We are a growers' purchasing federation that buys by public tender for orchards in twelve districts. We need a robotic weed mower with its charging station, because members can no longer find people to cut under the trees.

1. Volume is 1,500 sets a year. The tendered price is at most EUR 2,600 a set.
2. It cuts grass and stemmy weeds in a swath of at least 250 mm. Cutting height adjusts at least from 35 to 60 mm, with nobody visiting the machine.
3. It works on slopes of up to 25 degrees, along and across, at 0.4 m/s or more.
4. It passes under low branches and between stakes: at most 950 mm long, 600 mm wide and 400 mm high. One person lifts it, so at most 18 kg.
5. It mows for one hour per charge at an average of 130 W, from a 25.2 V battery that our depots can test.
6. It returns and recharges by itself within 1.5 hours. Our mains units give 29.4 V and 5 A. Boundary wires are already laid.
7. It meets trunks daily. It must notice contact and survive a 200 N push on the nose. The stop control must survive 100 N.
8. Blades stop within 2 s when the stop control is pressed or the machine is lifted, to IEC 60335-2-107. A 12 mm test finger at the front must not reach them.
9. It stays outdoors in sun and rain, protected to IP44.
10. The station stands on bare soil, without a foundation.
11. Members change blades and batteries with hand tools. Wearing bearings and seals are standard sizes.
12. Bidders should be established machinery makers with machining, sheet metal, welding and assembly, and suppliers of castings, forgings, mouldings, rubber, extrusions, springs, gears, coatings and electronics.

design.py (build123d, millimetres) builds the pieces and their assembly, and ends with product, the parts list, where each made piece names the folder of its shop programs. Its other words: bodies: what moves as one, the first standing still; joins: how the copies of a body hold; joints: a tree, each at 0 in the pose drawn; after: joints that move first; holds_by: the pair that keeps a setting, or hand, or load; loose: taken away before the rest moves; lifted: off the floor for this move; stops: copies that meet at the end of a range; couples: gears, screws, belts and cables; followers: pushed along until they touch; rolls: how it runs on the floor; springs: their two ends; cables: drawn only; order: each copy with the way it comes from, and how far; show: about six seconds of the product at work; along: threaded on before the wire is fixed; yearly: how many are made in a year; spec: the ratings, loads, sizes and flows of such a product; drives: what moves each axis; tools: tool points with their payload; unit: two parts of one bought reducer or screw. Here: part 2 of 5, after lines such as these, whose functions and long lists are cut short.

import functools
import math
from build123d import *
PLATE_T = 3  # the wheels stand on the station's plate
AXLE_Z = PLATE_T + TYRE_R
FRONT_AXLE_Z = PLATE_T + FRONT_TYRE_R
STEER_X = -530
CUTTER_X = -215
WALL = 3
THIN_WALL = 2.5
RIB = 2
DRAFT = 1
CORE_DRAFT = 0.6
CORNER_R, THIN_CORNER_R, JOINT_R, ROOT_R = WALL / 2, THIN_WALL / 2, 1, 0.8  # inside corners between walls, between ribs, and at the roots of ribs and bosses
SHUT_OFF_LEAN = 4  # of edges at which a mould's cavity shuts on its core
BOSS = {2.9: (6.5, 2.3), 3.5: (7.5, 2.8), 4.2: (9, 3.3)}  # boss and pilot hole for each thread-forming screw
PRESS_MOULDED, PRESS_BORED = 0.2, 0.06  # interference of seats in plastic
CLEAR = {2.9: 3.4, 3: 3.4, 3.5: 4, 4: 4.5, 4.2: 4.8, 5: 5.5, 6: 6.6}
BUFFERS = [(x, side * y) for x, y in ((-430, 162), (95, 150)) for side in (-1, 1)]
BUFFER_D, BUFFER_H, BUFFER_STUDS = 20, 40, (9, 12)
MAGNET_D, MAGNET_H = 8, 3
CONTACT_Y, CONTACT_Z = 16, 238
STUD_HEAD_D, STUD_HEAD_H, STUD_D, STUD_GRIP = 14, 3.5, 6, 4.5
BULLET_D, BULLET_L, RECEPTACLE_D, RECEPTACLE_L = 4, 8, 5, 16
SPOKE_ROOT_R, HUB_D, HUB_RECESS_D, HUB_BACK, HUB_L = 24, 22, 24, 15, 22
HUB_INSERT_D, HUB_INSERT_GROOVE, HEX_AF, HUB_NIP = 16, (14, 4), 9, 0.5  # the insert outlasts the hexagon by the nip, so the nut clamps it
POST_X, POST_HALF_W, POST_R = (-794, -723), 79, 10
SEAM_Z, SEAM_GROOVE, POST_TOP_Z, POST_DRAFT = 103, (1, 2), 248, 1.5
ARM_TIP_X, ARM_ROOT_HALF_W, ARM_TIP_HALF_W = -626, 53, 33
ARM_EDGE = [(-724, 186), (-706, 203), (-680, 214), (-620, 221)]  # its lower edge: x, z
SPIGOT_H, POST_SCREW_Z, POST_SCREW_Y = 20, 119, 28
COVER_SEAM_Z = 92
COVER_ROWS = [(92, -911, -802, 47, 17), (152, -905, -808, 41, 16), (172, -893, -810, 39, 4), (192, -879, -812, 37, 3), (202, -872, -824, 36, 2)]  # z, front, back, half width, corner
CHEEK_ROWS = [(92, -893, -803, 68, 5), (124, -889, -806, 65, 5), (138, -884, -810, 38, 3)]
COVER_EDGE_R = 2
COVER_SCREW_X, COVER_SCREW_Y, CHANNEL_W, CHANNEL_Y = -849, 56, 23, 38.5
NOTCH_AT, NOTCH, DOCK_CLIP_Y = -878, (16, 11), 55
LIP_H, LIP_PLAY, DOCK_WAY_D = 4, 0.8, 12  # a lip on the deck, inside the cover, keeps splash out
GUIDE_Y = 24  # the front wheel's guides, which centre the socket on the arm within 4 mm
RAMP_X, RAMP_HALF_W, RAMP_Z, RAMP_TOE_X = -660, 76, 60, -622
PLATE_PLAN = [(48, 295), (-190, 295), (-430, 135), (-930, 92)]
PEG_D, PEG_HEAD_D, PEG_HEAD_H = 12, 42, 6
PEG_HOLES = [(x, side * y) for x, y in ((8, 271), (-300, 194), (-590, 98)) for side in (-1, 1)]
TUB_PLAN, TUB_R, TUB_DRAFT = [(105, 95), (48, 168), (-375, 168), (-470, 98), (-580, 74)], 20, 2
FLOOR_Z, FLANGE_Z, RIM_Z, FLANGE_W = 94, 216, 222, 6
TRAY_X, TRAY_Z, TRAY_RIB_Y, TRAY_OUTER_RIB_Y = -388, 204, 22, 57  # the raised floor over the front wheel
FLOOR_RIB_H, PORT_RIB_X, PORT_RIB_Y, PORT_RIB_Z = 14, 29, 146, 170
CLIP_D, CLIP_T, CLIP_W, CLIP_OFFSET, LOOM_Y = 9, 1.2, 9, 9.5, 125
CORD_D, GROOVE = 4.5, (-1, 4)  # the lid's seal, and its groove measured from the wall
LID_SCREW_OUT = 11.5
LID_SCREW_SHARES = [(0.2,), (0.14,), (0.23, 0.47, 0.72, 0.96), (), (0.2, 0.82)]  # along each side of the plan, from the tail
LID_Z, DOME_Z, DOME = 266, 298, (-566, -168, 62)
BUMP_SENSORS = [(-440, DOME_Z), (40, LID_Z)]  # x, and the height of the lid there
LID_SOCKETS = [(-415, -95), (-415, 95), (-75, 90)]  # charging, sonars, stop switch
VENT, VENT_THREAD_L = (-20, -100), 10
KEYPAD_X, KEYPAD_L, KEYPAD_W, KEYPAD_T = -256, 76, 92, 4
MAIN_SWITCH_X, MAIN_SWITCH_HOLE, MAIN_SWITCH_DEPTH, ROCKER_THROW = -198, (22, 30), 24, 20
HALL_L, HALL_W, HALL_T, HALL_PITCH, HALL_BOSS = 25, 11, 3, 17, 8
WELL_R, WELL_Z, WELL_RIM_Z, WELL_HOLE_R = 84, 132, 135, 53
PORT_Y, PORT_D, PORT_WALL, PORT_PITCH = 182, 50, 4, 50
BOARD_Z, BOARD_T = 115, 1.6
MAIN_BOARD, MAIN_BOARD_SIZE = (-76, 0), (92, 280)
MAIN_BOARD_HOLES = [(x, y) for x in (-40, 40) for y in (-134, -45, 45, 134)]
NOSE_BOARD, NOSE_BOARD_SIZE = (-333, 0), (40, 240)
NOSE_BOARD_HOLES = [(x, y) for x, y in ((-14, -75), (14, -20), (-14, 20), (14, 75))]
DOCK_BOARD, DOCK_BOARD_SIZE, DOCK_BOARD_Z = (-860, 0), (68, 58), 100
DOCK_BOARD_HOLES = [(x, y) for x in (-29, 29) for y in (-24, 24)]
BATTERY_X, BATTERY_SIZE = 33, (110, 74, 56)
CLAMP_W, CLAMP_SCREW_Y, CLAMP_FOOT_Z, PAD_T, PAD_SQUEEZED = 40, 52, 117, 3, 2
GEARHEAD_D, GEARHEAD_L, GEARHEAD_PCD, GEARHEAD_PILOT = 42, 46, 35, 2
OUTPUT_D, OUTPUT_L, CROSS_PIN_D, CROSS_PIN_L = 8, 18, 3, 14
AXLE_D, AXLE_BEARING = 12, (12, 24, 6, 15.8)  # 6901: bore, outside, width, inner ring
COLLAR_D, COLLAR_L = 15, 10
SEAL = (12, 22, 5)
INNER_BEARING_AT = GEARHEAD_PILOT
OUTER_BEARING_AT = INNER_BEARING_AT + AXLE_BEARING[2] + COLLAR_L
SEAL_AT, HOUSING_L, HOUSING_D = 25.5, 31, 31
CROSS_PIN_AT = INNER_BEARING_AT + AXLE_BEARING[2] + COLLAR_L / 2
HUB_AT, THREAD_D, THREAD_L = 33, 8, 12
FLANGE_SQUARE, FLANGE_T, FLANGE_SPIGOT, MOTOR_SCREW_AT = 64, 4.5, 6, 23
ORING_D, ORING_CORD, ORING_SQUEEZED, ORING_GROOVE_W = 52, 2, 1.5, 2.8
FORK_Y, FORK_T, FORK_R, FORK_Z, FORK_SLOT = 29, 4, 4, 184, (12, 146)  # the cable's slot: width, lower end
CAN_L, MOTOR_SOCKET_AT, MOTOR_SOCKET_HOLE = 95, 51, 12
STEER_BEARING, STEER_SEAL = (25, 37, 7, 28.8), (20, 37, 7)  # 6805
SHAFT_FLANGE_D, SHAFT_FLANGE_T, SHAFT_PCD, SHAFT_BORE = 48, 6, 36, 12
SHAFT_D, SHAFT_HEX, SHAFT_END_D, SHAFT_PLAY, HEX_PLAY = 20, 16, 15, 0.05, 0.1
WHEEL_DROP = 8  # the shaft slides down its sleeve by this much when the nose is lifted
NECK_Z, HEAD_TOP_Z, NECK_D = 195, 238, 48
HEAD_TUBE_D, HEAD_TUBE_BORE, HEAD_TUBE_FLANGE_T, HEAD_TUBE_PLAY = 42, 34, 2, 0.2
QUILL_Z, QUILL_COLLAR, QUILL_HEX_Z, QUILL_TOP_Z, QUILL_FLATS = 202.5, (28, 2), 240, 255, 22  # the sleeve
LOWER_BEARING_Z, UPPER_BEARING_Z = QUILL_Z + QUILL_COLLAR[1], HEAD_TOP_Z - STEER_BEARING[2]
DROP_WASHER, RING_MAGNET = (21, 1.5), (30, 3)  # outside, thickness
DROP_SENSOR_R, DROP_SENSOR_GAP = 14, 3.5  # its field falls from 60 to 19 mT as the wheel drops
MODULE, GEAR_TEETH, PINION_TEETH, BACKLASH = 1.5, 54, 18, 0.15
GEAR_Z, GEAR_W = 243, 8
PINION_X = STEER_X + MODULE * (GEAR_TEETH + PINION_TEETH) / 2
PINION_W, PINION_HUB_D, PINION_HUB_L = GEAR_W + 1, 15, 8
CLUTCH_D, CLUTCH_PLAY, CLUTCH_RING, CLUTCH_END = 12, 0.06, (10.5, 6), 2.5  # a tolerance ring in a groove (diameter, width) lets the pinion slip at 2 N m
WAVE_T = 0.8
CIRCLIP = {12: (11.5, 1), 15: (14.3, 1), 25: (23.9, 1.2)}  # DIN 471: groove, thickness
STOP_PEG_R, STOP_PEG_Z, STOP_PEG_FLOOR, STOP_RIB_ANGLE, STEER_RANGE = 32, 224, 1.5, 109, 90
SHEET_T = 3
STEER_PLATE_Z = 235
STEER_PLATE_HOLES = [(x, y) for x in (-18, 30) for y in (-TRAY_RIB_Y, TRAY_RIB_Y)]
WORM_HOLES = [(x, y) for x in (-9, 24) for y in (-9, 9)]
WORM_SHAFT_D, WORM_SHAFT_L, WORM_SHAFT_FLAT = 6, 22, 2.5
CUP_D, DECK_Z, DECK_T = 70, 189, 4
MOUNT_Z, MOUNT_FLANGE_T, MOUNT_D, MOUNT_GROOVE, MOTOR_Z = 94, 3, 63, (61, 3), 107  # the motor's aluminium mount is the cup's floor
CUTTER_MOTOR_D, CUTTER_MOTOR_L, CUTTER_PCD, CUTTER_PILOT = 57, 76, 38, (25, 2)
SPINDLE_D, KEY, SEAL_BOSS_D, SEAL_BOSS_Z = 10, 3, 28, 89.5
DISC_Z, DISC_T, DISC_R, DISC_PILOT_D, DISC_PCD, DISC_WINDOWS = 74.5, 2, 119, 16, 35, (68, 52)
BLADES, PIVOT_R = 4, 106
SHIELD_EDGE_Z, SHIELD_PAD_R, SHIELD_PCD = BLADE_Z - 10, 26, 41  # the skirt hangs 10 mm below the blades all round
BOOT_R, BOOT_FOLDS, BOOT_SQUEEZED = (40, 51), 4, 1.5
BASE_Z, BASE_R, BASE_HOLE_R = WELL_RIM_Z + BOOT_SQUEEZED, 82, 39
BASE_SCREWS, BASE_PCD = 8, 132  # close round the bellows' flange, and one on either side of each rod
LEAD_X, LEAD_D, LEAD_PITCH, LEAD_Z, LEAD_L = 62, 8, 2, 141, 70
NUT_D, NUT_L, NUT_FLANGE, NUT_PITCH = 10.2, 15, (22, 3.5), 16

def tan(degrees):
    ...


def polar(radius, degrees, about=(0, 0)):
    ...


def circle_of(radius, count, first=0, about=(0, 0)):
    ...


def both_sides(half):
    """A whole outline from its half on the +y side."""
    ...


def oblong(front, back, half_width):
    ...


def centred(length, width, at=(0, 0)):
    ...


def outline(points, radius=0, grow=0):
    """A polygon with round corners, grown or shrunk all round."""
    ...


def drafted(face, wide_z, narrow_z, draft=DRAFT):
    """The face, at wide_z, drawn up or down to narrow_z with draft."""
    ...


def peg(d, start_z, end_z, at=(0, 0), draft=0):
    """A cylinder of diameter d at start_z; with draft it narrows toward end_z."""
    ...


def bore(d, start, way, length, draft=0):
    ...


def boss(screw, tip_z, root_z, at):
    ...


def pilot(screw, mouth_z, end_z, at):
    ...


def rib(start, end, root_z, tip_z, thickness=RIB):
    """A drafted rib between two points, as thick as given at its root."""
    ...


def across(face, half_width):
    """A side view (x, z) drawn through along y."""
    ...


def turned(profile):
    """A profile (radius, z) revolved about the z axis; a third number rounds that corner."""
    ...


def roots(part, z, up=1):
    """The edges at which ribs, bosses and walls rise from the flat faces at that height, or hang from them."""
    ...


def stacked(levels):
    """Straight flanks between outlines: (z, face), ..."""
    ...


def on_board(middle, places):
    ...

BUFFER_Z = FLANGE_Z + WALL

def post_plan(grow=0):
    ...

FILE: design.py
def arm_body(inset=0):
    """The arm, drawn down to the seam with its draft."""
    plan = both_sides([(ARM_TIP_X, ARM_TIP_HALF_W), (POST_X[1] - 13, ARM_ROOT_HALF_W + 2)])
    return drafted(outline(plan, 4, (POST_TOP_Z - SEAM_Z) * tan(POST_DRAFT) - inset), SEAM_Z, POST_TOP_Z - inset, POST_DRAFT)


def under_arm():
    with BuildSketch(mode=Mode.PRIVATE) as side:
        with BuildLine():
            Spline(*ARM_EDGE)
            Polyline(ARM_EDGE[-1], (ARM_TIP_X + 15, ARM_EDGE[-1][1]), (ARM_TIP_X + 15, SEAM_Z - 1), (POST_X[1] - 25, SEAM_Z - 1), (POST_X[1] - 25, ARM_EDGE[0][1]), ARM_EDGE[0])
        make_face()
    return across(side.face(), POST_HALF_W)


def arm_shadow():
    """The room under the arm, with flanks that lean out toward the seam."""
    flanks = outline(oblong(POST_X[1] - 10, ARM_TIP_X + 12, ARM_ROOT_HALF_W + 8))
    return drafted(flanks, SEAM_Z, POST_TOP_Z, SHUT_OFF_LEAN) & under_arm()


def post_screws():
    """Two screws in the face behind the terminal cover, two under the arm: where the head bears, and the way out."""
    rise = POST_SCREW_Z - SEAM_Z
    return [((x, side * POST_SCREW_Y, POST_SCREW_Z), way) for x, way in ((POST_X[0] + rise * tan(POST_DRAFT) - 0.1, (-1, 0, 0)), (POST_X[1] + 0.2, (1, 0, 0))) for side in (-1, 1)]


STUD_AXIS = Vector(1, 0, 0).rotate(Axis.Y, -POST_DRAFT)
STUD_SEATS = [Vector(ARM_TIP_X + (POST_TOP_Z - CONTACT_Z) * tan(POST_DRAFT), side * CONTACT_Y, CONTACT_Z) for side in (-1, 1)]


def stud_pad():
    """It thickens the arm's tip where a stud is pressed in"""
    return rib((ARM_TIP_X - STUD_GRIP + 0.5, 0), (ARM_TIP_X - 1, 0), POST_TOP_Z - 1, CONTACT_Z - STUD_D, 2 * STUD_D)


def dock_post_moulding():
    flare = (POST_TOP_Z - SEAM_Z) * tan(0.5)
    with BuildPart(mode=Mode.PRIVATE) as column:
        add(drafted(post_plan(), SEAM_Z, POST_TOP_Z, POST_DRAFT))
        fillet(column.faces().sort_by(Axis.Z)[-1].edges(), 2)
    with BuildPart(mode=Mode.PRIVATE) as arm:
        add(arm_body())
        fillet(arm.faces().sort_by(Axis.Z)[-1].edges(), 2)
        add(under_arm(), mode=Mode.SUBTRACT)
        split(bisect_by=Plane.YZ.offset(POST_X[1] - 5.5), keep=Keep.TOP)
    with BuildPart(mode=Mode.PRIVATE) as post:
        add([column.part, arm.part])
        add([drafted(post_plan(-THIN_WALL), SEAM_Z, POST_TOP_Z - THIN_WALL, POST_DRAFT), arm_body(THIN_WALL)], mode=Mode.SUBTRACT)
        # the wall under the arm is formed by the core on both sides, so it thickens upward
        wall = across(outline([(POST_X[1], SEAM_Z), (POST_X[1] + flare, POST_TOP_Z - 1), (POST_X[1] - RIB - flare, POST_TOP_Z - 1), (POST_X[1] - RIB, SEAM_Z)]), POST_HALF_W)
        add([wall & arm_body(), wall & arm_shadow()])
        fillet(roots(post, POST_TOP_Z - THIN_WALL, -1), THIN_CORNER_R)
        fillet([edge for edge in post.edges() if 0 < edge.center().X - POST_X[1] < flare and ARM_EDGE[0][1] + 20 < edge.center().Z < CONTACT_Z], ROOT_R)
        add([Pos(0, side * CONTACT_Y, 0) * stud_pad() for side in (-1, 1)])
    return post.part


def make_dock_post():
    with BuildPart() as post:
        add(dock_post_moulding())
        add([bore(CLEAR[3.5], Vector(at) + Vector(way), -Vector(way), 6) for at, way in post_screws()], mode=Mode.SUBTRACT)
        for seat in STUD_SEATS:  # for the studs, and for their leads
            add([bore(STUD_D - 0.05, seat + STUD_AXIS, -STUD_AXIS, STUD_GRIP + 3), bore(CLEAR[5], (POST_X[1] + 5, seat.Y, CONTACT_Z), (-1, 0, 0), 15)], mode=Mode.SUBTRACT)
    return post.part


def faceted(rows, inset=0):
    """A body with flat facets through rows (z, front, back, half width, corner)."""
    levels = []
    for k, (z, front, back, half, corner) in enumerate(rows):
        points = both_sides([(back - inset, half - inset - 2), (back - inset - 2, half - inset), (front + inset + corner, half - inset), (front + inset, half - inset - corner)])
        levels.append((z - inset * (k == len(rows) - 1) - 0.45 * inset * (0 < k < len(rows) - 1), outline(points)))
    return stacked(levels)


def blended(rows, inset=0):
    with BuildPart(mode=Mode.PRIVATE) as body:
        add(faceted(rows, inset))
        fillet(body.edges() - body.faces().sort_by(Axis.Z)[0].edges(), THIN_CORNER_R if inset else COVER_EDGE_R)
    return body.part


def screw_channels(grow=0):
    floor, length = COVER_SEAM_Z + (WALL if not grow else 0), 60
    return [drafted(outline(centred(CHANNEL_W + 2 * grow, length, (COVER_SCREW_X, side * (CHANNEL_Y - grow + length / 2))), CHANNEL_W / 2 - 0.5 + grow), COVER_ROWS[-1][0], floor, 2) for side in (-1, 1)]


def cover_notch(grow=0):
    """The way out for the supply lead and the boundary wire"""
    return drafted(outline(centred(NOTCH[0] + 2 * grow, 14, (NOTCH_AT, CHEEK_ROWS[0][3]))), COVER_SEAM_Z, COVER_SEAM_Z + NOTCH[1], 3)


def cover_room():
    with BuildPart(mode=Mode.PRIVATE) as cheeks:
        add(blended(CHEEK_ROWS, THIN_WALL))
        add(screw_channels(THIN_WALL), mode=Mode.SUBTRACT)
        fillet([edge for edge in cheeks.edges(Select.NEW) if edge.center().Z > COVER_SEAM_Z + 1], THIN_CORNER_R)
    return blended(COVER_ROWS, THIN_WALL) - screw_channels(THIN_WALL) + cheeks.part


def make_terminal_cover():
    with BuildPart() as cover:
        add(blended(COVER_ROWS))
        add(blended(CHEEK_ROWS))
        fillet([edge for edge in cover.edges(Select.NEW) if edge.center().Z > COVER_SEAM_Z + 1], ROOT_R)
        add(screw_channels(), mode=Mode.SUBTRACT)
        fillet([edge for edge in roots(cover, COVER_SEAM_Z + WALL) if abs(edge.center().Y) < CHEEK_ROWS[1][3]], ROOT_R)
        add(cover_room(), mode=Mode.SUBTRACT)
        add([peg(CLEAR[4.2], COVER_SEAM_Z, COVER_SEAM_Z + WALL + 1, (COVER_SCREW_X, side * COVER_SCREW_Y)) for side in (-1, 1)], mode=Mode.SUBTRACT)
        add(cover_notch(), mode=Mode.SUBTRACT)
    return cover.part


def cover_lip():
    """It follows the inside of the cover's rim, and is broken for the grommet."""
    room = faceted(COVER_ROWS, THIN_WALL) + faceted(CHEEK_ROWS, THIN_WALL) - screw_channels(THIN_WALL)
    rim = room.faces().sort_by(Axis.Z)[0].outer_wire().moved(Pos(0, 0, -COVER_SEAM_Z))
    with BuildPart(mode=Mode.PRIVATE) as lip:
        with BuildSketch():
            add(Face(rim.offset_2d(-LIP_PLAY)))
            add(Face(rim.offset_2d(-LIP_PLAY - RIB)), mode=Mode.SUBTRACT)
        extrude(amount=LIP_H, dir=(0, 0, 1))
    return Pos(0, 0, COVER_SEAM_Z) * lip.part - cover_notch(2)


def dock_feet(inset=0):
    """The plinths of post and terminal cover, and the sloping foot under the arm."""
    base = PLATE_T - 1 - 3 * bool(inset)
    swell = lambda z: (z - base) * tan(POST_DRAFT)
    feet = [drafted(post_plan(swell(SEAM_Z) - inset), base, SEAM_Z - inset, POST_DRAFT)]
    (_, nose, _, nose_half, nose_corner), (_, cheek, _, cheek_half, cheek_corner) = COVER_ROWS[0], CHEEK_ROWS[0]
    plan = both_sides([(POST_X[0] + 16, cheek_half), (cheek + cheek_corner, cheek_half), (cheek, cheek_half - cheek_corner), (cheek, nose_half - 1), (nose, nose_half - nose_corner)])
    feet.append(stacked([(base, outline(plan, 0, swell(COVER_SEAM_Z) + 0.5 - inset)), (COVER_SEAM_Z - inset, outline(plan, 0, 0.5 - inset))]))
    ramp = [(z, outline(oblong(POST_X[1] - 12, x - 1.2 * inset, half - inset), 6 - inset)) for z, x, half in ((base, RAMP_TOE_X, RAMP_HALF_W + 3), (RAMP_Z - inset, RAMP_X, RAMP_HALF_W))]
    return [*feet, stacked(ramp)]


COVER_SCREWS = [(COVER_SCREW_X, side * COVER_SCREW_Y) for side in (-1, 1)]
DOCK_CLIP_SCREW = (NOTCH_AT + CLIP_OFFSET, DOCK_CLIP_Y)
DOCK_WAYS = [((COVER_ROWS[0][2] - 14, 0), COVER_SEAM_Z), ((sum(POST_X) / 2, 0), SEAM_Z + SPIGOT_H)]  # where the arm's leads pass the decks


def post_pilot(at, way):
    return bore(BOSS[3.5][1], Vector(at) - Vector(way) * 2, -Vector(way), 15)


def make_dock_plate():
    spigot_top = SEAM_Z + SPIGOT_H
    with BuildPart(mode=Mode.PRIVATE) as room:
        add(dock_feet(WALL))
        add(drafted(post_plan(-THIN_WALL - 0.3 - WALL), SEAM_Z - WALL - 1, spigot_top - WALL, POST_DRAFT))
        add([boss(4.2, COVER_SEAM_Z - 17, COVER_SEAM_Z, at) for at in COVER_SCREWS] + [boss(3.5, COVER_SEAM_Z - 14, COVER_SEAM_Z, DOCK_CLIP_SCREW)], mode=Mode.SUBTRACT)
        add([drafted(outline(centred(16, 6.8, (x - 8 * way[0], y))), spigot_top, z - 3.4) for (x, y, z), way in post_screws()], mode=Mode.SUBTRACT)
    with BuildPart() as plate:
        add(drafted(outline(both_sides(PLATE_PLAN), 30), 0, PLATE_T, 20))
        add(dock_feet())
        add(drafted(post_plan(1), SEAM_Z - SEAM_GROOVE[1], SEAM_Z) - drafted(post_plan(-SEAM_GROOVE[0]), SEAM_Z - SEAM_GROOVE[1], SEAM_Z, POST_DRAFT), mode=Mode.SUBTRACT)
        add([drafted(post_plan(-THIN_WALL - 0.3), SEAM_Z, spigot_top, POST_DRAFT), cover_lip()])
        add([rib((POST_X[1] - RIB - 1.1, y - 6), (POST_X[1] - RIB - 1.1, y + 6), SEAM_Z, spigot_top) for y in (-POST_SCREW_Y, POST_SCREW_Y)])  # pads for the wall under the arm
        add([boss(2.9, DOCK_BOARD_Z, COVER_SEAM_Z, at) for at in on_board(DOCK_BOARD, DOCK_BOARD_HOLES)])
        for side in (-1, 1):  # guides for the front wheel, and ribs that stiffen the plate
            add(rib((RAMP_TOE_X + 30, side * GUIDE_Y), (STEER_X + 70, side * GUIDE_Y), PLATE_T, PLATE_T + 8))
            add(rib((STEER_X + 69, side * GUIDE_Y), (CUTTER_X, side * 110), PLATE_T, PLATE_T + 8))
            add([rib((x - 25, side * 285), (x + 25, side * 256), PLATE_T, PLATE_T + 2) for x in range(-170, -20, 40)])
        add([drafted(outline(centred(3, 110, (x, side * (PORT_Y + 14)))), PLATE_T, PLATE_T - 0.8, 20) for x in (-165, -125, -85, -45) for side in (-1, 1)], mode=Mode.SUBTRACT)  # grip for the tyres
        add(room.part, mode=Mode.SUBTRACT)
        add([pilot(4.2, COVER_SEAM_Z, COVER_SEAM_Z - 15, at) for at in COVER_SCREWS] + [pilot(2.9, DOCK_BOARD_Z, COVER_SEAM_Z - 1, at) for at in on_board(DOCK_BOARD, DOCK_BOARD_HOLES)], mode=Mode.SUBTRACT)
        add([peg(DOCK_WAY_D, z + 1, z - WALL - 1, at, 2) for at, z in DOCK_WAYS] + [peg(PEG_D + 1, PLATE_T, 0, at, 5) for at in PEG_HOLES], mode=Mode.SUBTRACT)
        add([pilot(3.5, COVER_SEAM_Z, COVER_SEAM_Z - 12, DOCK_CLIP_SCREW), *(post_pilot(at, way) for at, way in post_screws())], mode=Mode.SUBTRACT)
    return plate.part


STUD_PROFILE = [  # radius, z: bullet, knurled shank, head
    (BULLET_D / 2 - 0.6, -STUD_GRIP - BULLET_L), (BULLET_D / 2, 0.6 - STUD_GRIP - BULLET_L), (BULLET_D / 2, -STUD_GRIP), (STUD_D / 2 - 0.4, -STUD_GRIP), (STUD_D / 2, 0.4 - STUD_GRIP), (STUD_D / 2, 0),
    (STUD_HEAD_D / 2, 0), (STUD_HEAD_D / 2, STUD_HEAD_H - 1), (STUD_HEAD_D / 2 - 1, STUD_HEAD_H),
]


def make_contact_stud():
    """Its lead is drawn out of the arm's tip and plugged on; then it is pressed home from outside."""
    with BuildPart() as stud:
        add(turned([(0, -STUD_GRIP - BULLET_L), *STUD_PROFILE, (0, STUD_HEAD_H)]))
    return stud.part


# ================================================================ tub and lid
def tub_plan(grow=0):
    return outline(both_sides(TUB_PLAN), TUB_R, grow)


def lid_screws():
    """Each screw's place, with the point of the wall beside it."""
    corners, places = [Vector(TUB_PLAN[0][0], 0), *map(Vector, TUB_PLAN)], []
    for a, b, shares in zip(corners, corners[1:], LID_SCREW_SHARES):
        for share in shares:
            wall = a + (b - a) * share
            screw = wall + (b - a).normalized().rotate(Axis.Z, -90) * LID_SCREW_OUT
            places += [((screw.X, side * screw.Y), (wall.X, side * wall.Y)) for side in (-1, 1)]
    return places


def lug(tip, root, width, wide_z, narrow_z):
    """A round-ended tab from the wall out to a screw."""
    run = Vector(tip) - Vector(root)
    place = Pos(tip) * Rot(0, 0, math.degrees(math.atan2(run.Y, run.X)))
    with BuildSketch(mode=Mode.PRIVATE) as tab:
        Circle(width / 2)
        Rectangle(run.length - 1, width, align=(Align.MAX, Align.CENTER))
    return place * drafted(tab.face(), wide_z, narrow_z, 2)


@functools.cache
def tub_body(inset=0):
    """The tub's outside, or its room: deep under the drives, raised over the front wheel and the bellows."""
    top = FLANGE_Z + 10 * bool(inset)
    with BuildPart(mode=Mode.PRIVATE) as body:
        add(drafted(tub_plan((top - FLANGE_Z) * tan(TUB_DRAFT) - inset), top, FLOOR_Z + inset, TUB_DRAFT))
        front, step = TUB_PLAN[-1][0] - 10, TRAY_X + inset
        add(across(outline([(front, 0), (step + TRAY_Z * tan(TUB_DRAFT), 0), (step, TRAY_Z + inset), (front, TRAY_Z + inset)], 2 + inset), 200), mode=Mode.SUBTRACT)
        add(peg(2 * (WELL_R + inset), FLOOR_Z, WELL_Z - WALL + inset, (CUTTER_X, 0), TUB_DRAFT), mode=Mode.SUBTRACT)
        fillet(roots(body, WELL_Z - WALL + inset, -1), CORNER_R + inset)
        riser = body.faces().filter_by(lambda face: face.normal_at().X < -0.99).sort_by(SortBy.AREA)[-1]
        fillet([*body.faces().sort_by(Axis.Z)[0].edges(), *riser.edges().group_by(Axis.Z)[1]], CORNER_R + WALL - inset)
    return body.part


def port_place(side):
    """Where a rear drive's flange bears on the tub; z points out to the wheel."""
    return Plane((0, side * PORT_Y, AXLE_Z), x_dir=(1, 0, 0), z_dir=(0, side, 0)).location


FLANGE_HOLES = circle_of(PORT_PITCH / math.sqrt(2), 4, 45)
BASE_HOLES = circle_of(BASE_PCD / 2, BASE_SCREWS, 180 / BASE_SCREWS)
HOME_SENSOR = (STEER_X - STOP_PEG_R - 2, 0)
HOME_SENSOR_Z = TRAY_Z + WALL + HALL_BOSS
LOOM_CLIP_SCREW = (CUTTER_X, LOOM_Y + CLIP_OFFSET)
CLAMP_SCREWS = [(BATTERY_X, side * CLAMP_SCREW_Y) for side in (-1, 1)]


def hall_holes(at):
    return [(at[0], at[1] + side * HALL_PITCH / 2) for side in (-1, 1)]


def buffer_root(at):
    """The point of the tub's wall from which a buffer's lug grows."""
    point = tub_plan().outer_wire().closest_points(Vertex(*at, 0))[0]
    return point.X, point.Y


def port_bore():
    return peg(PORT_D + 0.2, 0, -25, draft=CORE_DRAFT)


def rooted(parts, z, up=1, joint_r=0):
    """Ribs and bosses on a skin of the tub's floor at z, with a radius round their roots; tall ones have one where they meet too."""
    with BuildPart(mode=Mode.PRIVATE) as web:
        add([drafted(tub_plan(40), z, z - up, 0), *parts])
        if joint_r:
            fillet([edge for edge in web.edges(Select.NEW) if abs((edge % 0.5).Z) > 0.9], joint_r)
        fillet(roots(web, z, up), ROOT_R)
    return web.part


def floor_web(bosses):
    """The battery's cradle, and ribs that tie the cutter's well to the walls and the two drives' ports to each other."""
    floor, wall = FLOOR_Z + WALL, TUB_PLAN[1][1] - (FLANGE_Z - FLOOR_Z) * tan(TUB_DRAFT) - WALL / 2
    step, reach = TRAY_X + (TRAY_Z - floor) * tan(TUB_DRAFT) + WALL / 2, lambda aside: math.sqrt((WELL_R + 1) ** 2 - aside**2)
    ribs = [rib((-PORT_RIB_X, -PORT_RIB_Y - 1), (-PORT_RIB_X, PORT_RIB_Y + 1), floor, floor + FLOOR_RIB_H)]
    for side in (-1, 1):
        runs = [((CUTTER_X + x, side * reach(x)), (CUTTER_X + x, side * wall)) for x in (-30, 30)]
        runs += [((CUTTER_X - reach(50), side * 50), (step, side * 50)), ((CUTTER_X + reach(60), side * 60), (-PORT_RIB_X, side * 60))]
        runs += [((PORT_RIB_X, side * (CLAMP_SCREW_Y + 1)), (PORT_RIB_X, side * (PORT_RIB_Y + 1)))]
        ribs += [rib(*run, floor, floor + FLOOR_RIB_H) for run in runs]
        ribs += [rib((x, side * PORT_RIB_Y), (x, side * TUB_PLAN[1][1]), floor, PORT_RIB_Z, 3) for x in (-PORT_RIB_X, PORT_RIB_X)]
    pack = centred(*BATTERY_SIZE[:2], (BATTERY_X, 0))
    cradle = drafted(outline(pack, 4, 2.7), floor, floor + 14) - drafted(outline(pack, 4, 0.6), floor + 14, floor)
    return rooted([*ribs, *bosses, cradle], floor) & tub_body(WALL / 2)


def tray_webs(bosses):
    """The steering's neck, and ribs over and under the tray that take its moment to the walls. Two gussets, each with a brace, are the steering's stops."""
    tray, low, neck = TRAY_Z + WALL, NECK_Z + HEAD_TUBE_FLANGE_T, (STEER_X, 0)
    front, back, beyond, knee = TUB_PLAN[-1][0], TRAY_X - WALL, TUB_PLAN[-2][1], PINION_X + STEER_PLATE_HOLES[0][0]
    over, under = [], []
    for side in (-1, 1):
        y, ray = side * TRAY_RIB_Y, lambda radius, angle: polar(radius, 180 + side * angle, neck)
        root = polar(NECK_D / 2 - 1, side * 32, neck)
        over += [rib(*run, tray, STEER_PLATE_Z - 1, 2.8) for run in ((root, (knee, y)), ((knee, y), (back, y)))]
        under += [rib(*run, TRAY_Z, low, 2.4) for run in ((root, (knee, y)), ((knee - 0.5, y), (TRAY_X + WALL, y)))]
        for x in (STEER_X, knee):
            over.append(rib((x, y), (x, side * beyond), tray, RIM_Z - 2, 2.6))
            under.append(rib((x, y), (x, side * beyond), TRAY_Z, low, 2.4))
        over.append(rib(ray(NECK_D / 2 - 1, STOP_RIB_ANGLE), ray(STOP_PEG_R + 6, STOP_RIB_ANGLE), tray, STOP_PEG_Z + 10, 3))
        over.append(rib((knee, -y), ray(STOP_PEG_R + 4, STOP_RIB_ANGLE + 1), tray, STOP_PEG_Z + 9, 2.4))
        over.append(rib(ray(NECK_D / 2 - 1, 55), ray(TRAY_OUTER_RIB_Y / math.sin(math.radians(55)), 55), tray, RIM_Z - 2, 2.4))
        over.append(rib((front + 2, side * TRAY_OUTER_RIB_Y), (back, side * TRAY_OUTER_RIB_Y), tray, RIM_Z + 8, 2.6) - drafted(outline(oblong(front - 5, front + 7, 80)), RIM_Z + 10, RIM_Z - 2, 3))
    flat = tub_plan(-WALL / 2) & outline(oblong(front, back + 1, TUB_PLAN[1][1]))
    over = rooted([*over, *bosses, peg(NECK_D, STEER_PLATE_Z, tray, neck, -CORE_DRAFT)], tray, joint_r=JOINT_R)
    under = rooted([*under, peg(NECK_D, low, TRAY_Z, neck, -DRAFT)], TRAY_Z, -1) & drafted(tub_plan(-WALL - 2), TRAY_Z + 1, low)
    return [over & drafted(flat.face(), tray - 1, STEER_PLATE_Z + 1, 0), under - tub_body(WALL / 2)]


def cord_groove():
    with BuildPart(mode=Mode.PRIVATE) as groove:
        add(drafted(tub_plan(GROOVE[1]), RIM_Z, BUFFER_Z) - drafted(tub_plan(GROOVE[0]), BUFFER_Z, RIM_Z))
        fillet(groove.faces().sort_by(Axis.Z)[0].edges(), ROOT_R)
    return groove.part


def make_tub():
    floor, tray, neck = FLOOR_Z + WALL, TRAY_Z + WALL, (STEER_X, 0)
    screwed = [(3.5, BOARD_Z, floor, at) for at in on_board(MAIN_BOARD, MAIN_BOARD_HOLES) + on_board(NOSE_BOARD, NOSE_BOARD_HOLES) + [LOOM_CLIP_SCREW]]
    screwed += [(4.2, CLAMP_FOOT_Z, floor, at) for at in CLAMP_SCREWS]
    screwed += [(3.5, STEER_PLATE_Z, tray, at) for at in on_board((PINION_X, 0), STEER_PLATE_HOLES)]
    screwed += [(2.9, HOME_SENSOR_Z, tray, at) for at in hall_holes(HOME_SENSOR)]
    port = [peg(PORT_D + 2 * PORT_WALL, 0, -24, draft=-CORE_DRAFT), *(boss(4.2, 0, -24, at) for at in FLANGE_HOLES)]
    port += [rib((0.8 * x, 0.8 * y), (0.92 * x, 0.92 * y), -24, -1, 3) for x, y in FLANGE_HOLES]
    with BuildPart() as tub:
        add(tub_body())
        add([port_place(side) * Solid.fuse(*port) for side in (-1, 1)])
        fillet(tub.edges(Select.NEW), ROOT_R)
        # rim: a flange, two lips for the cord, lugs for the lid and the buffers
        add(drafted(tub_plan(FLANGE_W), FLANGE_Z, RIM_Z, DRAFT))
        fillet(roots(tub, FLANGE_Z, -1), CORNER_R)
        for at, wall in lid_screws():
            add([lug(at, wall, 11, FLANGE_Z, BUFFER_Z), peg(BOSS[4.2][0], FLANGE_Z, RIM_Z, at, DRAFT), boss(4.2, RIM_Z - 17, FLANGE_Z, at)])
        for at in BUFFERS:
            root, aside = Vector(buffer_root(at)), (Vector(at) - Vector(buffer_root(at))).normalized().rotate(Axis.Z, 90) * (BUFFER_D / 2 + 1)
            inward = aside.normalized().rotate(Axis.Z, 90) * 2
            add(lug(at, root, BUFFER_D + 8, FLANGE_Z, BUFFER_Z))
            add([rib(root + aside * way + inward, Vector(at) + aside * way, FLANGE_Z, tray, 2.6) for way in (-1, 1)])
        fillet(roots(tub, FLANGE_Z, -1), ROOT_R)
        add(tub_body(WALL), mode=Mode.SUBTRACT)
        add(cord_groove(), mode=Mode.SUBTRACT)
        # cutter well, bosses, ribs
        add(peg(2 * WELL_HOLE_R + 8, WELL_Z, WELL_RIM_Z, (CUTTER_X, 0), 3))
        for at in on_board((CUTTER_X, 0), BASE_HOLES):
            add([boss(4.2, BASE_Z, WELL_Z, at), boss(4.2, BASE_Z - 18, WELL_Z - WALL, at)])
        fillet(roots(tub, WELL_Z) + roots(tub, WELL_Z - WALL, -1), ROOT_R)
        on_floor, on_tray = ([boss(screw, top, root, at) for screw, top, root, at in screwed if root == level] for level in (floor, tray))
        add([floor_web(on_floor), *tray_webs(on_tray)])
        fillet([edge for edge in tub.edges() if abs(abs(edge.center().X) - PORT_RIB_X) < 2 and abs(edge.center().Y) > PORT_RIB_Y + 2 and edge.length > PORT_D], ROOT_R)
        # holes
        add([pilot(screw, top, root, at) for screw, top, root, at in screwed], mode=Mode.SUBTRACT)
        add([pilot(4.2, RIM_Z, RIM_Z - 15, at) for at, _ in lid_screws()] + [pilot(4.2, BASE_Z, BASE_Z - 15.5, at) for at in on_board((CUTTER_X, 0), BASE_HOLES)], mode=Mode.SUBTRACT)
        add([peg(CLEAR[6], FLANGE_Z, BUFFER_Z, at) for at in BUFFERS] + [peg(2 * WELL_HOLE_R, WELL_Z - WALL, WELL_RIM_Z, (CUTTER_X, 0), 2)], mode=Mode.SUBTRACT)
        add([peg(HEAD_TUBE_D + HEAD_TUBE_PLAY, FLANGE_Z, end, neck, -CORE_DRAFT / 2) for end in (NECK_Z, STEER_PLATE_Z)], mode=Mode.SUBTRACT)
        for side in (-1, 1):
            add([port_place(side) * hole for hole in (port_bore(), *(pilot(4.2, 0, -16.5, at) for at in FLANGE_HOLES))], mode=Mode.SUBTRACT)
    return tub.part


def lid_body(inset=0):
    with BuildPart(mode=Mode.PRIVATE) as body:
        add(drafted(tub_plan(-inset), RIM_Z, LID_Z - inset, 3))
        fillet(body.faces().sort_by(Axis.Z)[-1].edges(), 5 - inset)
        add(drafted(outline(oblong(*DOME), 22, -inset), LID_Z - inset, DOME_Z - inset, 6))
        fillet(body.faces().sort_by(Axis.Z)[-1].edges(), 5 - inset)
        fillet(roots(body, LID_Z - inset), CORNER_R + inset)
    return body.part


def make_lid():
    with BuildPart() as lid:
        add(drafted(tub_plan(FLANGE_W), RIM_Z, RIM_Z + WALL, 2))
        add([lug(at, wall, 11, RIM_Z, RIM_Z + WALL) for at, wall in lid_screws()])
        add(lid_body())
        fillet(roots(lid, RIM_Z + WALL), CORNER_R)
        add(lid_body(WALL), mode=Mode.SUBTRACT)
        add([boss(2.9, DROP_SENSOR_Z, DOME_Z - 1, at) - pilot(2.9, DROP_SENSOR_Z, DOME_Z - WALL, at) for at in hall_holes(DROP_SENSOR)])
        add([peg(CLEAR[4.2], RIM_Z, RIM_Z + WALL, at) for at, _ in lid_screws()], mode=Mode.SUBTRACT)
        add([peg(12.2, LID_Z - WALL, LID_Z, at) for at in (*LID_SOCKETS, VENT)] + [peg(12.2, z - WALL, z, (x, 0)) for x, z in BUMP_SENSORS], mode=Mode.SUBTRACT)
        add(drafted(outline(centred(KEYPAD_L - 23, KEYPAD_W - 23, (KEYPAD_X, 0)), 5), DOME_Z, DOME_Z - WALL, 2), mode=Mode.SUBTRACT)
        add(drafted(outline(centred(*MAIN_SWITCH_HOLE, (MAIN_SWITCH_X, 0))), DOME_Z, DOME_Z - WALL, 0), mode=Mode.SUBTRACT)
    return lid.part


def make_lid_seal():
    path = tub_plan(sum(GROOVE) / 2).outer_wire()
    with BuildPart() as cord:
        with BuildSketch(Plane(path @ 0, z_dir=path % 0)):
            Circle(CORD_D / 2)
        sweep(path=path)
    return cord.part


CLAMP_TOP_Z, CLAMP_HALF = FLOOR_Z + WALL + BATTERY_SIZE[2] + PAD_SQUEEZED, BATTERY_SIZE[1] / 2 + 2


def make_battery_clamp():
    top, half = CLAMP_TOP_Z, CLAMP_HALF
    foot = CLAMP_SCREW_Y + 8
    side_view = [(half, top), (half + 2, CLAMP_FOOT_Z), (foot, CLAMP_FOOT_Z), (foot - 0.05, CLAMP_FOOT_Z + WALL), (half + 2 + WALL, CLAMP_FOOT_Z + WALL), (half + WALL, top + WALL)]
    with BuildPart() as clamp:
        with BuildSketch(Plane.YZ):
            Polygon(*side_view, *((-y, z) for y, z in reversed(side_view)), align=None)
        extrude(amount=CLAMP_W, both=True)
        add(drafted(outline(centred(CLAMP_W, 3 * foot)), CLAMP_FOOT_Z, top + WALL), mode=Mode.INTERSECT)
        add([rib((x, -half), (x, half), top + WALL, top + WALL + 6) for x in (-14, 0, 14)])
        add([peg(CLEAR[4.2], CLAMP_FOOT_Z, CLAMP_FOOT_Z + WALL, (0, y)) for _, y in CLAMP_SCREWS], mode=Mode.SUBTRACT)
    return clamp.part


def make_battery_pad():
    with BuildPart() as pad:
        with BuildSketch():
            RectangleRounded(CLAMP_W - 4, BATTERY_SIZE[1] - 10, 4)
        extrude(amount=PAD_T)
    return pad.part


def bare_board(size, holes, hole_d):
    with BuildPart() as board:
        with BuildSketch():
            RectangleRounded(*size, 3)
            with Locations(*holes):
                Circle(hole_d / 2, mode=Mode.SUBTRACT)
        extrude(amount=BOARD_T)
    return board.part

def make_main_board():
    return bare_board(MAIN_BOARD_SIZE, MAIN_BOARD_HOLES, CLEAR[3.5])


def make_nose_board():
    return bare_board(NOSE_BOARD_SIZE, NOSE_BOARD_HOLES, CLEAR[3.5])


def make_dock_board():
    return bare_board(DOCK_BOARD_SIZE, DOCK_BOARD_HOLES, CLEAR[2.9])


# ================================================================ wheel drive, shared by all three wheels
MOTOR_HOLES = circle_of(GEARHEAD_PCD / 2, 4)


def oring_groove(face_z, into):
    middle, floor = (ORING_D + ORING_CORD) / 2, face_z + into * ORING_SQUEEZED
    return turned([(middle - ORING_GROOVE_W / 2, face_z), (middle + ORING_GROOVE_W / 2, face_z), (middle + ORING_GROOVE_W / 2 - 0.1, floor), (middle - ORING_GROOVE_W / 2 + 0.1, floor)])


BEARING_SHOULDER = OUTER_BEARING_AT + AXLE_BEARING[2]


def drive_flange_moulding():
    """The bearings' seat is cored small."""
    seat, seal = AXLE_BEARING[1] / 2, (SEAL[1] - PRESS_MOULDED) / 2
    with BuildPart(mode=Mode.PRIVATE) as flange:
        add(drafted(outline(centred(FLANGE_SQUARE, FLANGE_SQUARE), 7), 0, FLANGE_T, 2))
        add([peg(HOUSING_D, FLANGE_T, MOTOR_SCREW_AT, draft=DRAFT), peg(HOUSING_D - 3.6, MOTOR_SCREW_AT, HOUSING_L, draft=DRAFT)])
        add([peg(9, MOTOR_SCREW_AT, FLANGE_T, at, -DRAFT) for at in MOTOR_HOLES])
        add([rib((0.4 * x, 0.4 * y), (0.8 * x, 0.8 * y), FLANGE_T, FLANGE_T + 9, 2.6) for x, y in FLANGE_HOLES])
        add(turned([(GEARHEAD_D / 2 + 0.3, 0), (PORT_D / 2 - 0.1, 0), (PORT_D / 2 - 0.2, 1 - FLANGE_SPIGOT), (PORT_D / 2 - 1, -FLANGE_SPIGOT), (GEARHEAD_D / 2 + 0.6, -FLANGE_SPIGOT)]))
        add(turned([(0, 0), (seat - 0.3, 0), (seat - 0.6, BEARING_SHOULDER), (seal - 1, BEARING_SHOULDER), (seal - 1, SEAL_AT), (seal, SEAL_AT), (seal, HOUSING_L - 0.5), (seal + 0.5, HOUSING_L), (0, HOUSING_L)]), mode=Mode.SUBTRACT)
        add([peg(CLEAR[4] + 0.3, 0, MOTOR_SCREW_AT, at, CORE_DRAFT) for at in MOTOR_HOLES] + [peg(CLEAR[4.2], 0, FLANGE_T, at) for at in FLANGE_HOLES], mode=Mode.SUBTRACT)
        add(oring_groove(0, 1), mode=Mode.SUBTRACT)
    return flange.part


def make_drive_flange():
    seat = (AXLE_BEARING[1] - PRESS_BORED) / 2
    with BuildPart() as flange:
        add(drive_flange_moulding())
        add(turned([(0, 0), (seat + 0.5, 0), (seat, 0.5), (seat, BEARING_SHOULDER), (0, BEARING_SHOULDER)]), mode=Mode.SUBTRACT)
    return flange.part


AXLE_START, COLLAR_AT = INNER_BEARING_AT + 0.5, INNER_BEARING_AT + AXLE_BEARING[2]
HUB_END, HEX_BLANK_D = HUB_AT + HUB_L, 11.3
AXLE_END, HEX_END = HUB_END + THREAD_L, HUB_END - HUB_NIP
AXLE_BORE_END = OUTPUT_L + 2
AXLE_PROFILE = [  # radius, z; 0.01 over on the bearing seats, with a lead-in for bearing and seal
    (AXLE_D / 2 - 0.4, AXLE_START), (AXLE_D / 2 + 0.005, AXLE_START + 0.4), (AXLE_D / 2 + 0.005, COLLAR_AT), (COLLAR_D / 2, COLLAR_AT), (COLLAR_D / 2, OUTER_BEARING_AT), (AXLE_D / 2 + 0.005, OUTER_BEARING_AT),
    (AXLE_D / 2 + 0.005, HUB_AT - 1.2), (HEX_BLANK_D / 2, HUB_AT),
    (HEX_BLANK_D / 2, HEX_END - 1), (HEX_BLANK_D / 2 - 1, HEX_END), (3.1, HEX_END), (3.1, HEX_END + 2), (THREAD_D / 2, HEX_END + 2), (THREAD_D / 2, AXLE_END - 1), (THREAD_D / 2 - 1, AXLE_END),
]


def make_axle():
    with BuildPart() as axle:
        add(turned([(0, AXLE_START), *AXLE_PROFILE, (0, AXLE_END)]))
        with BuildSketch(Plane.XY.offset(HUB_AT)):
            Circle(AXLE_D)
            RegularPolygon(HEX_AF / 2, 6, major_radius=False, mode=Mode.SUBTRACT)
        extrude(amount=HEX_END - HUB_AT, mode=Mode.SUBTRACT)
        r = OUTPUT_D / 2 + 0.01
        add(turned([(0, AXLE_START), (r, AXLE_START), (r, AXLE_BORE_END), (r - 0.11, AXLE_BORE_END), (r - 0.11, AXLE_BORE_END + 1), (0, AXLE_BORE_END + 3.3)]), mode=Mode.SUBTRACT)
        add(bore(CROSS_PIN_D, (-COLLAR_D, 0, CROSS_PIN_AT), (1, 0, 0), 2 * COLLAR_D), mode=Mode.SUBTRACT)
    return axle.part


def make_fork():
    """One leg: z is up from the underside of the top, and the leg hangs on the +y side."""
    half, axle = FLANGE_SQUARE / 2, FRONT_AXLE_Z - FORK_Z
    with BuildPart() as fork:
        with BuildSketch(Plane.YZ):
            Polygon((-half, 0), (FORK_Y, 0), (FORK_Y, axle - half - 2), (FORK_Y + FORK_T, axle - half - 2), (FORK_Y + FORK_T, FORK_T), (-half, FORK_T), align=None)
        extrude(amount=half + 2, both=True)
        lengthwise = fork.edges().filter_by(Axis.X)
        fillet([e for e in lengthwise if math.dist((e.center().Y, e.center().Z), (FORK_Y, 0)) < 0.1], FORK_R)
        fillet([e for e in fork.edges().filter_by(Axis.X) if math.dist((e.center().Y, e.center().Z), (FORK_Y + FORK_T, FORK_T)) < 0.1], FORK_R + FORK_T)
        fillet(fork.edges().filter_by(Axis.Z).group_by(Axis.Y)[0] + fork.edges().filter_by(Axis.Y).group_by(Axis.Z)[0], 9)
        add([peg(CLEAR[5], 0, FORK_T, at) for at in circle_of(SHAFT_PCD / 2, 4, 45)], mode=Mode.SUBTRACT)
        add([bore(d, (x, FORK_Y, axle + z), (0, 1, 0), FORK_T) for d, (x, z) in ((PORT_D + 0.2, (0, 0)), *((CLEAR[4.2], at) for at in FLANGE_HOLES))], mode=Mode.SUBTRACT)
        low = FORK_SLOT[1] - FORK_Z
        add([peg(FORK_SLOT[0], 0, FORK_T), bore(FORK_SLOT[0], (0, FORK_Y, low), (0, 1, 0), FORK_T), drafted(outline(centred(FORK_SLOT[0], 2 * FORK_Y, (0, FORK_Y))), low, FORK_T, 0)], mode=Mode.SUBTRACT)
    return fork.part


SOCKET_PAD_X = PORT_D / 2 + 0.2 + THIN_WALL + 0.4 - MOTOR_SOCKET_AT * tan(DRAFT)


def make_motor_cover():
    """Closes the front gearmotor in; z runs from the fork's outer face."""
    inside = PORT_D + 0.4
    with BuildPart() as cover:
        add(drafted(outline(centred(FLANGE_SQUARE, FLANGE_SQUARE), 7), 0, 4, 2))
        add(peg(inside + 2 * THIN_WALL, 0, CAN_L, draft=DRAFT))
        fillet(cover.faces().sort_by(Axis.Z)[-1].edges(), 4)
        add([boss(4.2, 15, 4, at) for at in FLANGE_HOLES])
        add(drafted(outline(oblong(0, SOCKET_PAD_X + MOTOR_SOCKET_AT * tan(DRAFT), MOTOR_SOCKET_HOLE / 2 + 3.5)), 0, MOTOR_SOCKET_AT + MOTOR_SOCKET_HOLE))  # a flat for the socket
        add([peg(inside, 0, CAN_L - THIN_WALL, draft=DRAFT), oring_groove(0, 1), *(pilot(4.2, 0, 12.5, at) for at in FLANGE_HOLES)], mode=Mode.SUBTRACT)
        fillet(roots(cover, CAN_L - THIN_WALL, -1), CORNER_R)
        fillet(roots(cover, 4), ROOT_R)
        add(bore(MOTOR_SOCKET_HOLE, (0, 0, MOTOR_SOCKET_AT), (1, 0, 0), inside), mode=Mode.SUBTRACT)
    return cover.part


# ================================================================ steering
def grooved(d, clip_z, r):
    """The corners of a circlip's groove in a shank of radius r; the clip lies on clip_z."""
    groove_d, width = CIRCLIP[d]
    return [(r, clip_z), (groove_d / 2, clip_z), (groove_d / 2, clip_z + width + 0.1), (r, clip_z + width + 0.1)]


SHAFT_Z, SHAFT_R, SHAFT_HEX_BLANK_R = FORK_Z + FORK_T, (SHAFT_D - SHAFT_PLAY) / 2, 9
CIRCLIP_Z = GEAR_Z + GEAR_W + WAVE_T
DROP_WASHER_Z = QUILL_TOP_Z + WHEEL_DROP
RING_MAGNET_Z = DROP_WASHER_Z + DROP_WASHER[1]
SHAFT_CLIP_Z = RING_MAGNET_Z + RING_MAGNET[1]
SHAFT_TOP_Z, SHAFT_END_R = SHAFT_CLIP_Z + 2.5, (SHAFT_END_D - SHAFT_PLAY) / 2
DROP_SENSOR, DROP_SENSOR_Z = (STEER_X - DROP_SENSOR_R, 0), SHAFT_CLIP_Z + DROP_SENSOR_GAP + HALL_T
SHAFT_PROFILE = [  # radius, z
    (SHAFT_FLANGE_D / 2, SHAFT_Z), (SHAFT_FLANGE_D / 2, SHAFT_Z + SHAFT_FLANGE_T), (SHAFT_R, SHAFT_Z + SHAFT_FLANGE_T), (SHAFT_R, QUILL_HEX_Z - 1.2), (SHAFT_R - 0.4, QUILL_HEX_Z),
    (SHAFT_HEX_BLANK_R, QUILL_HEX_Z), (SHAFT_HEX_BLANK_R, DROP_WASHER_Z - 0.5), (SHAFT_HEX_BLANK_R - 0.5, DROP_WASHER_Z), (SHAFT_END_R, DROP_WASHER_Z),
    *grooved(SHAFT_END_D, SHAFT_CLIP_Z, SHAFT_END_R), (SHAFT_END_R, SHAFT_TOP_Z - 0.4), (SHAFT_END_R - 0.4, SHAFT_TOP_Z),
]
QUILL_SEAT_R, QUILL_R = STEER_BEARING[0] / 2 + 0.005, STEER_BEARING[0] / 2 - 0.05  # relieved between and above the bearings' seats
QUILL_PROFILE = [
    (QUILL_COLLAR[0] / 2, QUILL_Z), (QUILL_COLLAR[0] / 2, LOWER_BEARING_Z), (QUILL_SEAT_R, LOWER_BEARING_Z), (QUILL_SEAT_R, LOWER_BEARING_Z + STEER_BEARING[2]), (QUILL_R, LOWER_BEARING_Z + STEER_BEARING[2] + 1),
    (QUILL_R, UPPER_BEARING_Z - 1), (QUILL_SEAT_R, UPPER_BEARING_Z), (QUILL_SEAT_R, HEAD_TOP_Z - 1), (QUILL_R, HEAD_TOP_Z), *grooved(STEER_BEARING[0], CIRCLIP_Z, QUILL_R), (QUILL_R, QUILL_TOP_Z - 0.5), (QUILL_R - 0.5, QUILL_TOP_Z),
]
HEAD_TUBE_SEAT_D = STEER_BEARING[1] - 0.02
HEAD_TUBE_SHOULDERS = (LOWER_BEARING_Z + STEER_BEARING[2], UPPER_BEARING_Z)


def make_head_tube():
    """It gives the bearings true seats in the moulded neck; its flange carries the nose's weight, and its glue line seals."""
    with BuildPart() as tube:
        add([peg(NECK_D, NECK_Z, NECK_Z + HEAD_TUBE_FLANGE_T), peg(HEAD_TUBE_D, NECK_Z, HEAD_TOP_Z)])
        add([peg(HEAD_TUBE_BORE, NECK_Z, HEAD_TOP_Z), *(peg(HEAD_TUBE_SEAT_D, end, shoulder) for end, shoulder in zip((NECK_Z, HEAD_TOP_Z), HEAD_TUBE_SHOULDERS))], mode=Mode.SUBTRACT)
        ends = tube.edges().group_by(Axis.Z)
        chamfer([ends[0].sort_by(SortBy.RADIUS)[0], *ends[-1]], 0.5)
    return tube.part


def make_steering_sleeve():
    """It turns in the bearings and carries the gear; the shaft slides in it on grease, and its hexagon steers the shaft."""
    r = SHAFT_D / 2
    with BuildPart() as sleeve:
        add(turned([(0, QUILL_HEX_Z), (r, QUILL_HEX_Z), (r, QUILL_Z + 0.5), (r + 0.5, QUILL_Z), *QUILL_PROFILE, (0, QUILL_TOP_Z)]))
        with BuildSketch(Plane.XY.offset(QUILL_HEX_Z)):
            RegularPolygon(SHAFT_HEX / 2, 6, major_radius=False)
        extrude(amount=QUILL_TOP_Z - QUILL_HEX_Z, mode=Mode.SUBTRACT)
        with BuildSketch(Plane.XY.offset(HEAD_TOP_Z)):
            Circle(STEER_BEARING[0])
            Rectangle(3 * STEER_BEARING[0], QUILL_FLATS, mode=Mode.SUBTRACT)
        extrude(amount=QUILL_TOP_Z - HEAD_TOP_Z, mode=Mode.SUBTRACT)
    return sleeve.part


def make_steering_shaft():
    """On the ground the shoulder under its hexagon bears the nose; lifted, it hangs by the washer under its ring magnet."""
    with BuildPart() as shaft:
        add(turned([(SHAFT_BORE / 2, SHAFT_Z), *SHAFT_PROFILE, (SHAFT_BORE / 2, SHAFT_TOP_Z)]))
        with BuildSketch(Plane.XY.offset(QUILL_HEX_Z)):
            Circle(SHAFT_D)
            RegularPolygon((SHAFT_HEX - HEX_PLAY) / 2, 6, major_radius=False, mode=Mode.SUBTRACT)
        extrude(amount=DROP_WASHER_Z - QUILL_HEX_Z, mode=Mode.SUBTRACT)
        add([peg(5, SHAFT_Z, SHAFT_Z + SHAFT_FLANGE_T, at) for at in circle_of(SHAFT_PCD / 2, 4, 45)], mode=Mode.SUBTRACT)
    return shaft.part


def gear_outline(teeth, first=0):
    """Involute teeth at 20 degrees; one tooth points along the angle first."""
    pitch_r = MODULE * teeth / 2
    base_r, tip_r, root_r = pitch_r * math.cos(math.radians(20)), pitch_r + MODULE, pitch_r - 1.25 * MODULE
    involute = lambda r: math.degrees(math.sqrt(max(r * r / base_r**2 - 1, 0)) - math.acos(min(base_r / r, 1)))
    half = lambda r: 90 / teeth - math.degrees(BACKLASH / 2 / pitch_r) + involute(pitch_r) - involute(r)
    with BuildSketch(mode=Mode.PRIVATE) as gear:
        with BuildLine():
            for k in range(teeth):
                middle = first + 360 * k / teeth
                rise, fall = ([polar(r, middle + side * half(r)) for r in (root_r, pitch_r, tip_r)] for side in (-1, 1))
                ThreePointArc(*rise)
                Line(rise[-1], fall[-1])
                ThreePointArc(*fall)
                Line(fall[0], polar(root_r, middle + 360 / teeth - half(root_r)))
        make_face()
    return gear.face()


def make_steering_gear():
    top, rim_r = GEAR_Z + GEAR_W, MODULE * GEAR_TEETH / 2 - 5
    stop = (-STOP_PEG_R, 0)
    with BuildPart() as gear:
        add(drafted(gear_outline(GEAR_TEETH), GEAR_Z, top, 0))
        add(peg(2 * rim_r, GEAR_Z, top - WALL, draft=DRAFT), mode=Mode.SUBTRACT)
        add([peg(STEER_BEARING[3] - 0.2, HEAD_TOP_Z, HEAD_TOP_Z + 1), peg(STEER_BEARING[0] + 5, HEAD_TOP_Z + 1, top - WALL, draft=-DRAFT), peg(MAGNET_D + 3.4, STOP_PEG_Z, top - WALL, stop, -CORE_DRAFT)])
        add([rib(polar(STEER_BEARING[0] / 2 + 1.5, a), polar(rim_r + 1, a), top - WALL, GEAR_Z + 0.5) for a in range(30, 360, 60)])
        fillet(roots(gear, top - WALL, -1), ROOT_R)
        with BuildSketch(Plane.XY.offset(HEAD_TOP_Z)):
            Circle(QUILL_R + 0.1)
            Rectangle(2 * STEER_BEARING[0], QUILL_FLATS + 0.15, mode=Mode.INTERSECT)
        extrude(amount=top - HEAD_TOP_Z, mode=Mode.SUBTRACT)
        add(peg(STEER_BEARING[0] + 0.5, HEAD_TOP_Z, GEAR_Z + 1, draft=DRAFT), mode=Mode.SUBTRACT)
        # the magnet is pushed down the hollow peg on to its floor
        seat_z = STOP_PEG_Z + STOP_PEG_FLOOR
        add([peg(MAGNET_D - PRESS_MOULDED, seat_z, seat_z + MAGNET_H, stop), peg(MAGNET_D + 0.05, seat_z + MAGNET_H, top, stop, -CORE_DRAFT)], mode=Mode.SUBTRACT)
    return gear.part


PINION_SCREW_Z, CLUTCH_R = PINION_W + PINION_HUB_L / 2 - 0.5, (CLUTCH_D - CLUTCH_PLAY) / 2
CLUTCH_RING_Z, CLUTCH_CLIP_Z = (PINION_W - CLUTCH_RING[1]) / 2, -CIRCLIP[CLUTCH_D][1] - 0.1
CLUTCH_PROFILE = [  # radius, z from the pinion's underside
    (CLUTCH_R - 0.3, -CLUTCH_END), (CLUTCH_R, 0.3 - CLUTCH_END), *grooved(CLUTCH_D, CLUTCH_CLIP_Z, CLUTCH_R),
    (CLUTCH_R, CLUTCH_RING_Z), (CLUTCH_RING[0] / 2, CLUTCH_RING_Z), (CLUTCH_RING[0] / 2, PINION_W - CLUTCH_RING_Z), (CLUTCH_R, PINION_W - CLUTCH_RING_Z),
    (CLUTCH_R, PINION_W), (PINION_HUB_D / 2, PINION_W), (PINION_HUB_D / 2, PINION_W + PINION_HUB_L),
]


def make_clutch_hub():
    """A knock on the fork turns the pinion on it, and spares the teeth and the worm; the home sensor then finds the angle again."""
    r = WORM_SHAFT_D / 2 + 0.01
    with BuildPart() as hub:
        add(turned([(r, -CLUTCH_END), *CLUTCH_PROFILE, (r, PINION_W + PINION_HUB_L)]))
        add(bore(4, (0, 0, PINION_SCREW_Z), (1, 0, 0), PINION_HUB_D), mode=Mode.SUBTRACT)
    return hub.part


def make_pinion():
    r = CLUTCH_D / 2
    with BuildPart() as pinion:
        add(drafted(gear_outline(PINION_TEETH), 0, PINION_W, 0))
        add(turned([(0, 0), (r, 0), (r, PINION_W - 0.5), (r + 0.5, PINION_W), (0, PINION_W)]), mode=Mode.SUBTRACT)
    return pinion.part


def flat_plate(plan, holes, thickness=SHEET_T):
    with BuildPart() as plate:
        add(drafted(plan, 0, thickness, 0))
        add([peg(d, 0, thickness, at) for d, at in holes], mode=Mode.SUBTRACT)
    return plate.part


WORM_MOUNT = [(10, (0, 0)), *((CLEAR[3], at) for at in WORM_HOLES)]


def make_steering_plate():
    """Its eye fits the head tube, which holds the gears' centre distance however the tray bends."""
    (front, _), (back, half), head = STEER_PLATE_HOLES[0], STEER_PLATE_HOLES[-1], STEER_X - PINION_X
    with BuildSketch() as plan:
        add(outline(oblong(front - 7, back + 7, half + 7), 6))
        with Locations((head / 2, 0)):
            SlotCenterToCenter(-head, HEAD_TUBE_D + 8)
    return flat_plate(plan.face(), [*WORM_MOUNT, (HEAD_TUBE_D + 0.15, (head, 0)), *((CLEAR[3.5], at) for at in STEER_PLATE_HOLES)])


# ================================================================ cutter and lift
CUTTER_HOLES = circle_of(CUTTER_PCD / 2, 4, 45)
SHIELD_HOLES = circle_of(SHIELD_PCD / 2, 4)
NUT_HOLES = [(LEAD_X, side * NUT_PITCH / 2) for side in (-1, 1)]
PIVOTS = circle_of(PIVOT_R, BLADES)
DISC_HOLES = circle_of(DISC_PCD / 2, 4, 45)
CUP_Z, SHIELD_TOP_Z = MOUNT_Z + MOUNT_FLANGE_T, MOUNT_Z - BOOT_SQUEEZED
MOUNT_GROOVE_Z, SPINDLE_SEAL_TOP_Z = (CUP_Z + MOTOR_Z - MOUNT_GROOVE[1]) / 2, SEAL_BOSS_Z + SEAL[2]
MOUNT_PROFILE = [  # radius, z: the shield's pilot and seat, the bellows' flange, and the knurled rim that the cup is moulded on
    (SEAL_BOSS_D / 2 - 0.5, SEAL_BOSS_Z), (SEAL_BOSS_D / 2, SEAL_BOSS_Z + 0.5), (SEAL_BOSS_D / 2, SHIELD_TOP_Z), (SHIELD_PAD_R, SHIELD_TOP_Z), (SHIELD_PAD_R, MOUNT_Z), (CUP_D / 2, MOUNT_Z), (CUP_D / 2, CUP_Z), (MOUNT_D / 2, CUP_Z),
    (MOUNT_D / 2, MOUNT_GROOVE_Z), (MOUNT_GROOVE[0] / 2, MOUNT_GROOVE_Z), (MOUNT_GROOVE[0] / 2, MOUNT_GROOVE_Z + MOUNT_GROOVE[1]), (MOUNT_D / 2, MOUNT_GROOVE_Z + MOUNT_GROOVE[1]), (MOUNT_D / 2, MOTOR_Z),
]
MOUNT_SEAL_D, MOUNT_BORE, MOUNT_PILOT_D = SEAL[1] - 0.1, 18, CUTTER_PILOT[0] + 0.05
SHIELD_THREAD, SHIELD_DRILLED = 8.5, 10.5


def motor_mount_body():
    return turned([(0, SEAL_BOSS_Z), *MOUNT_PROFILE, (0, MOTOR_Z)])
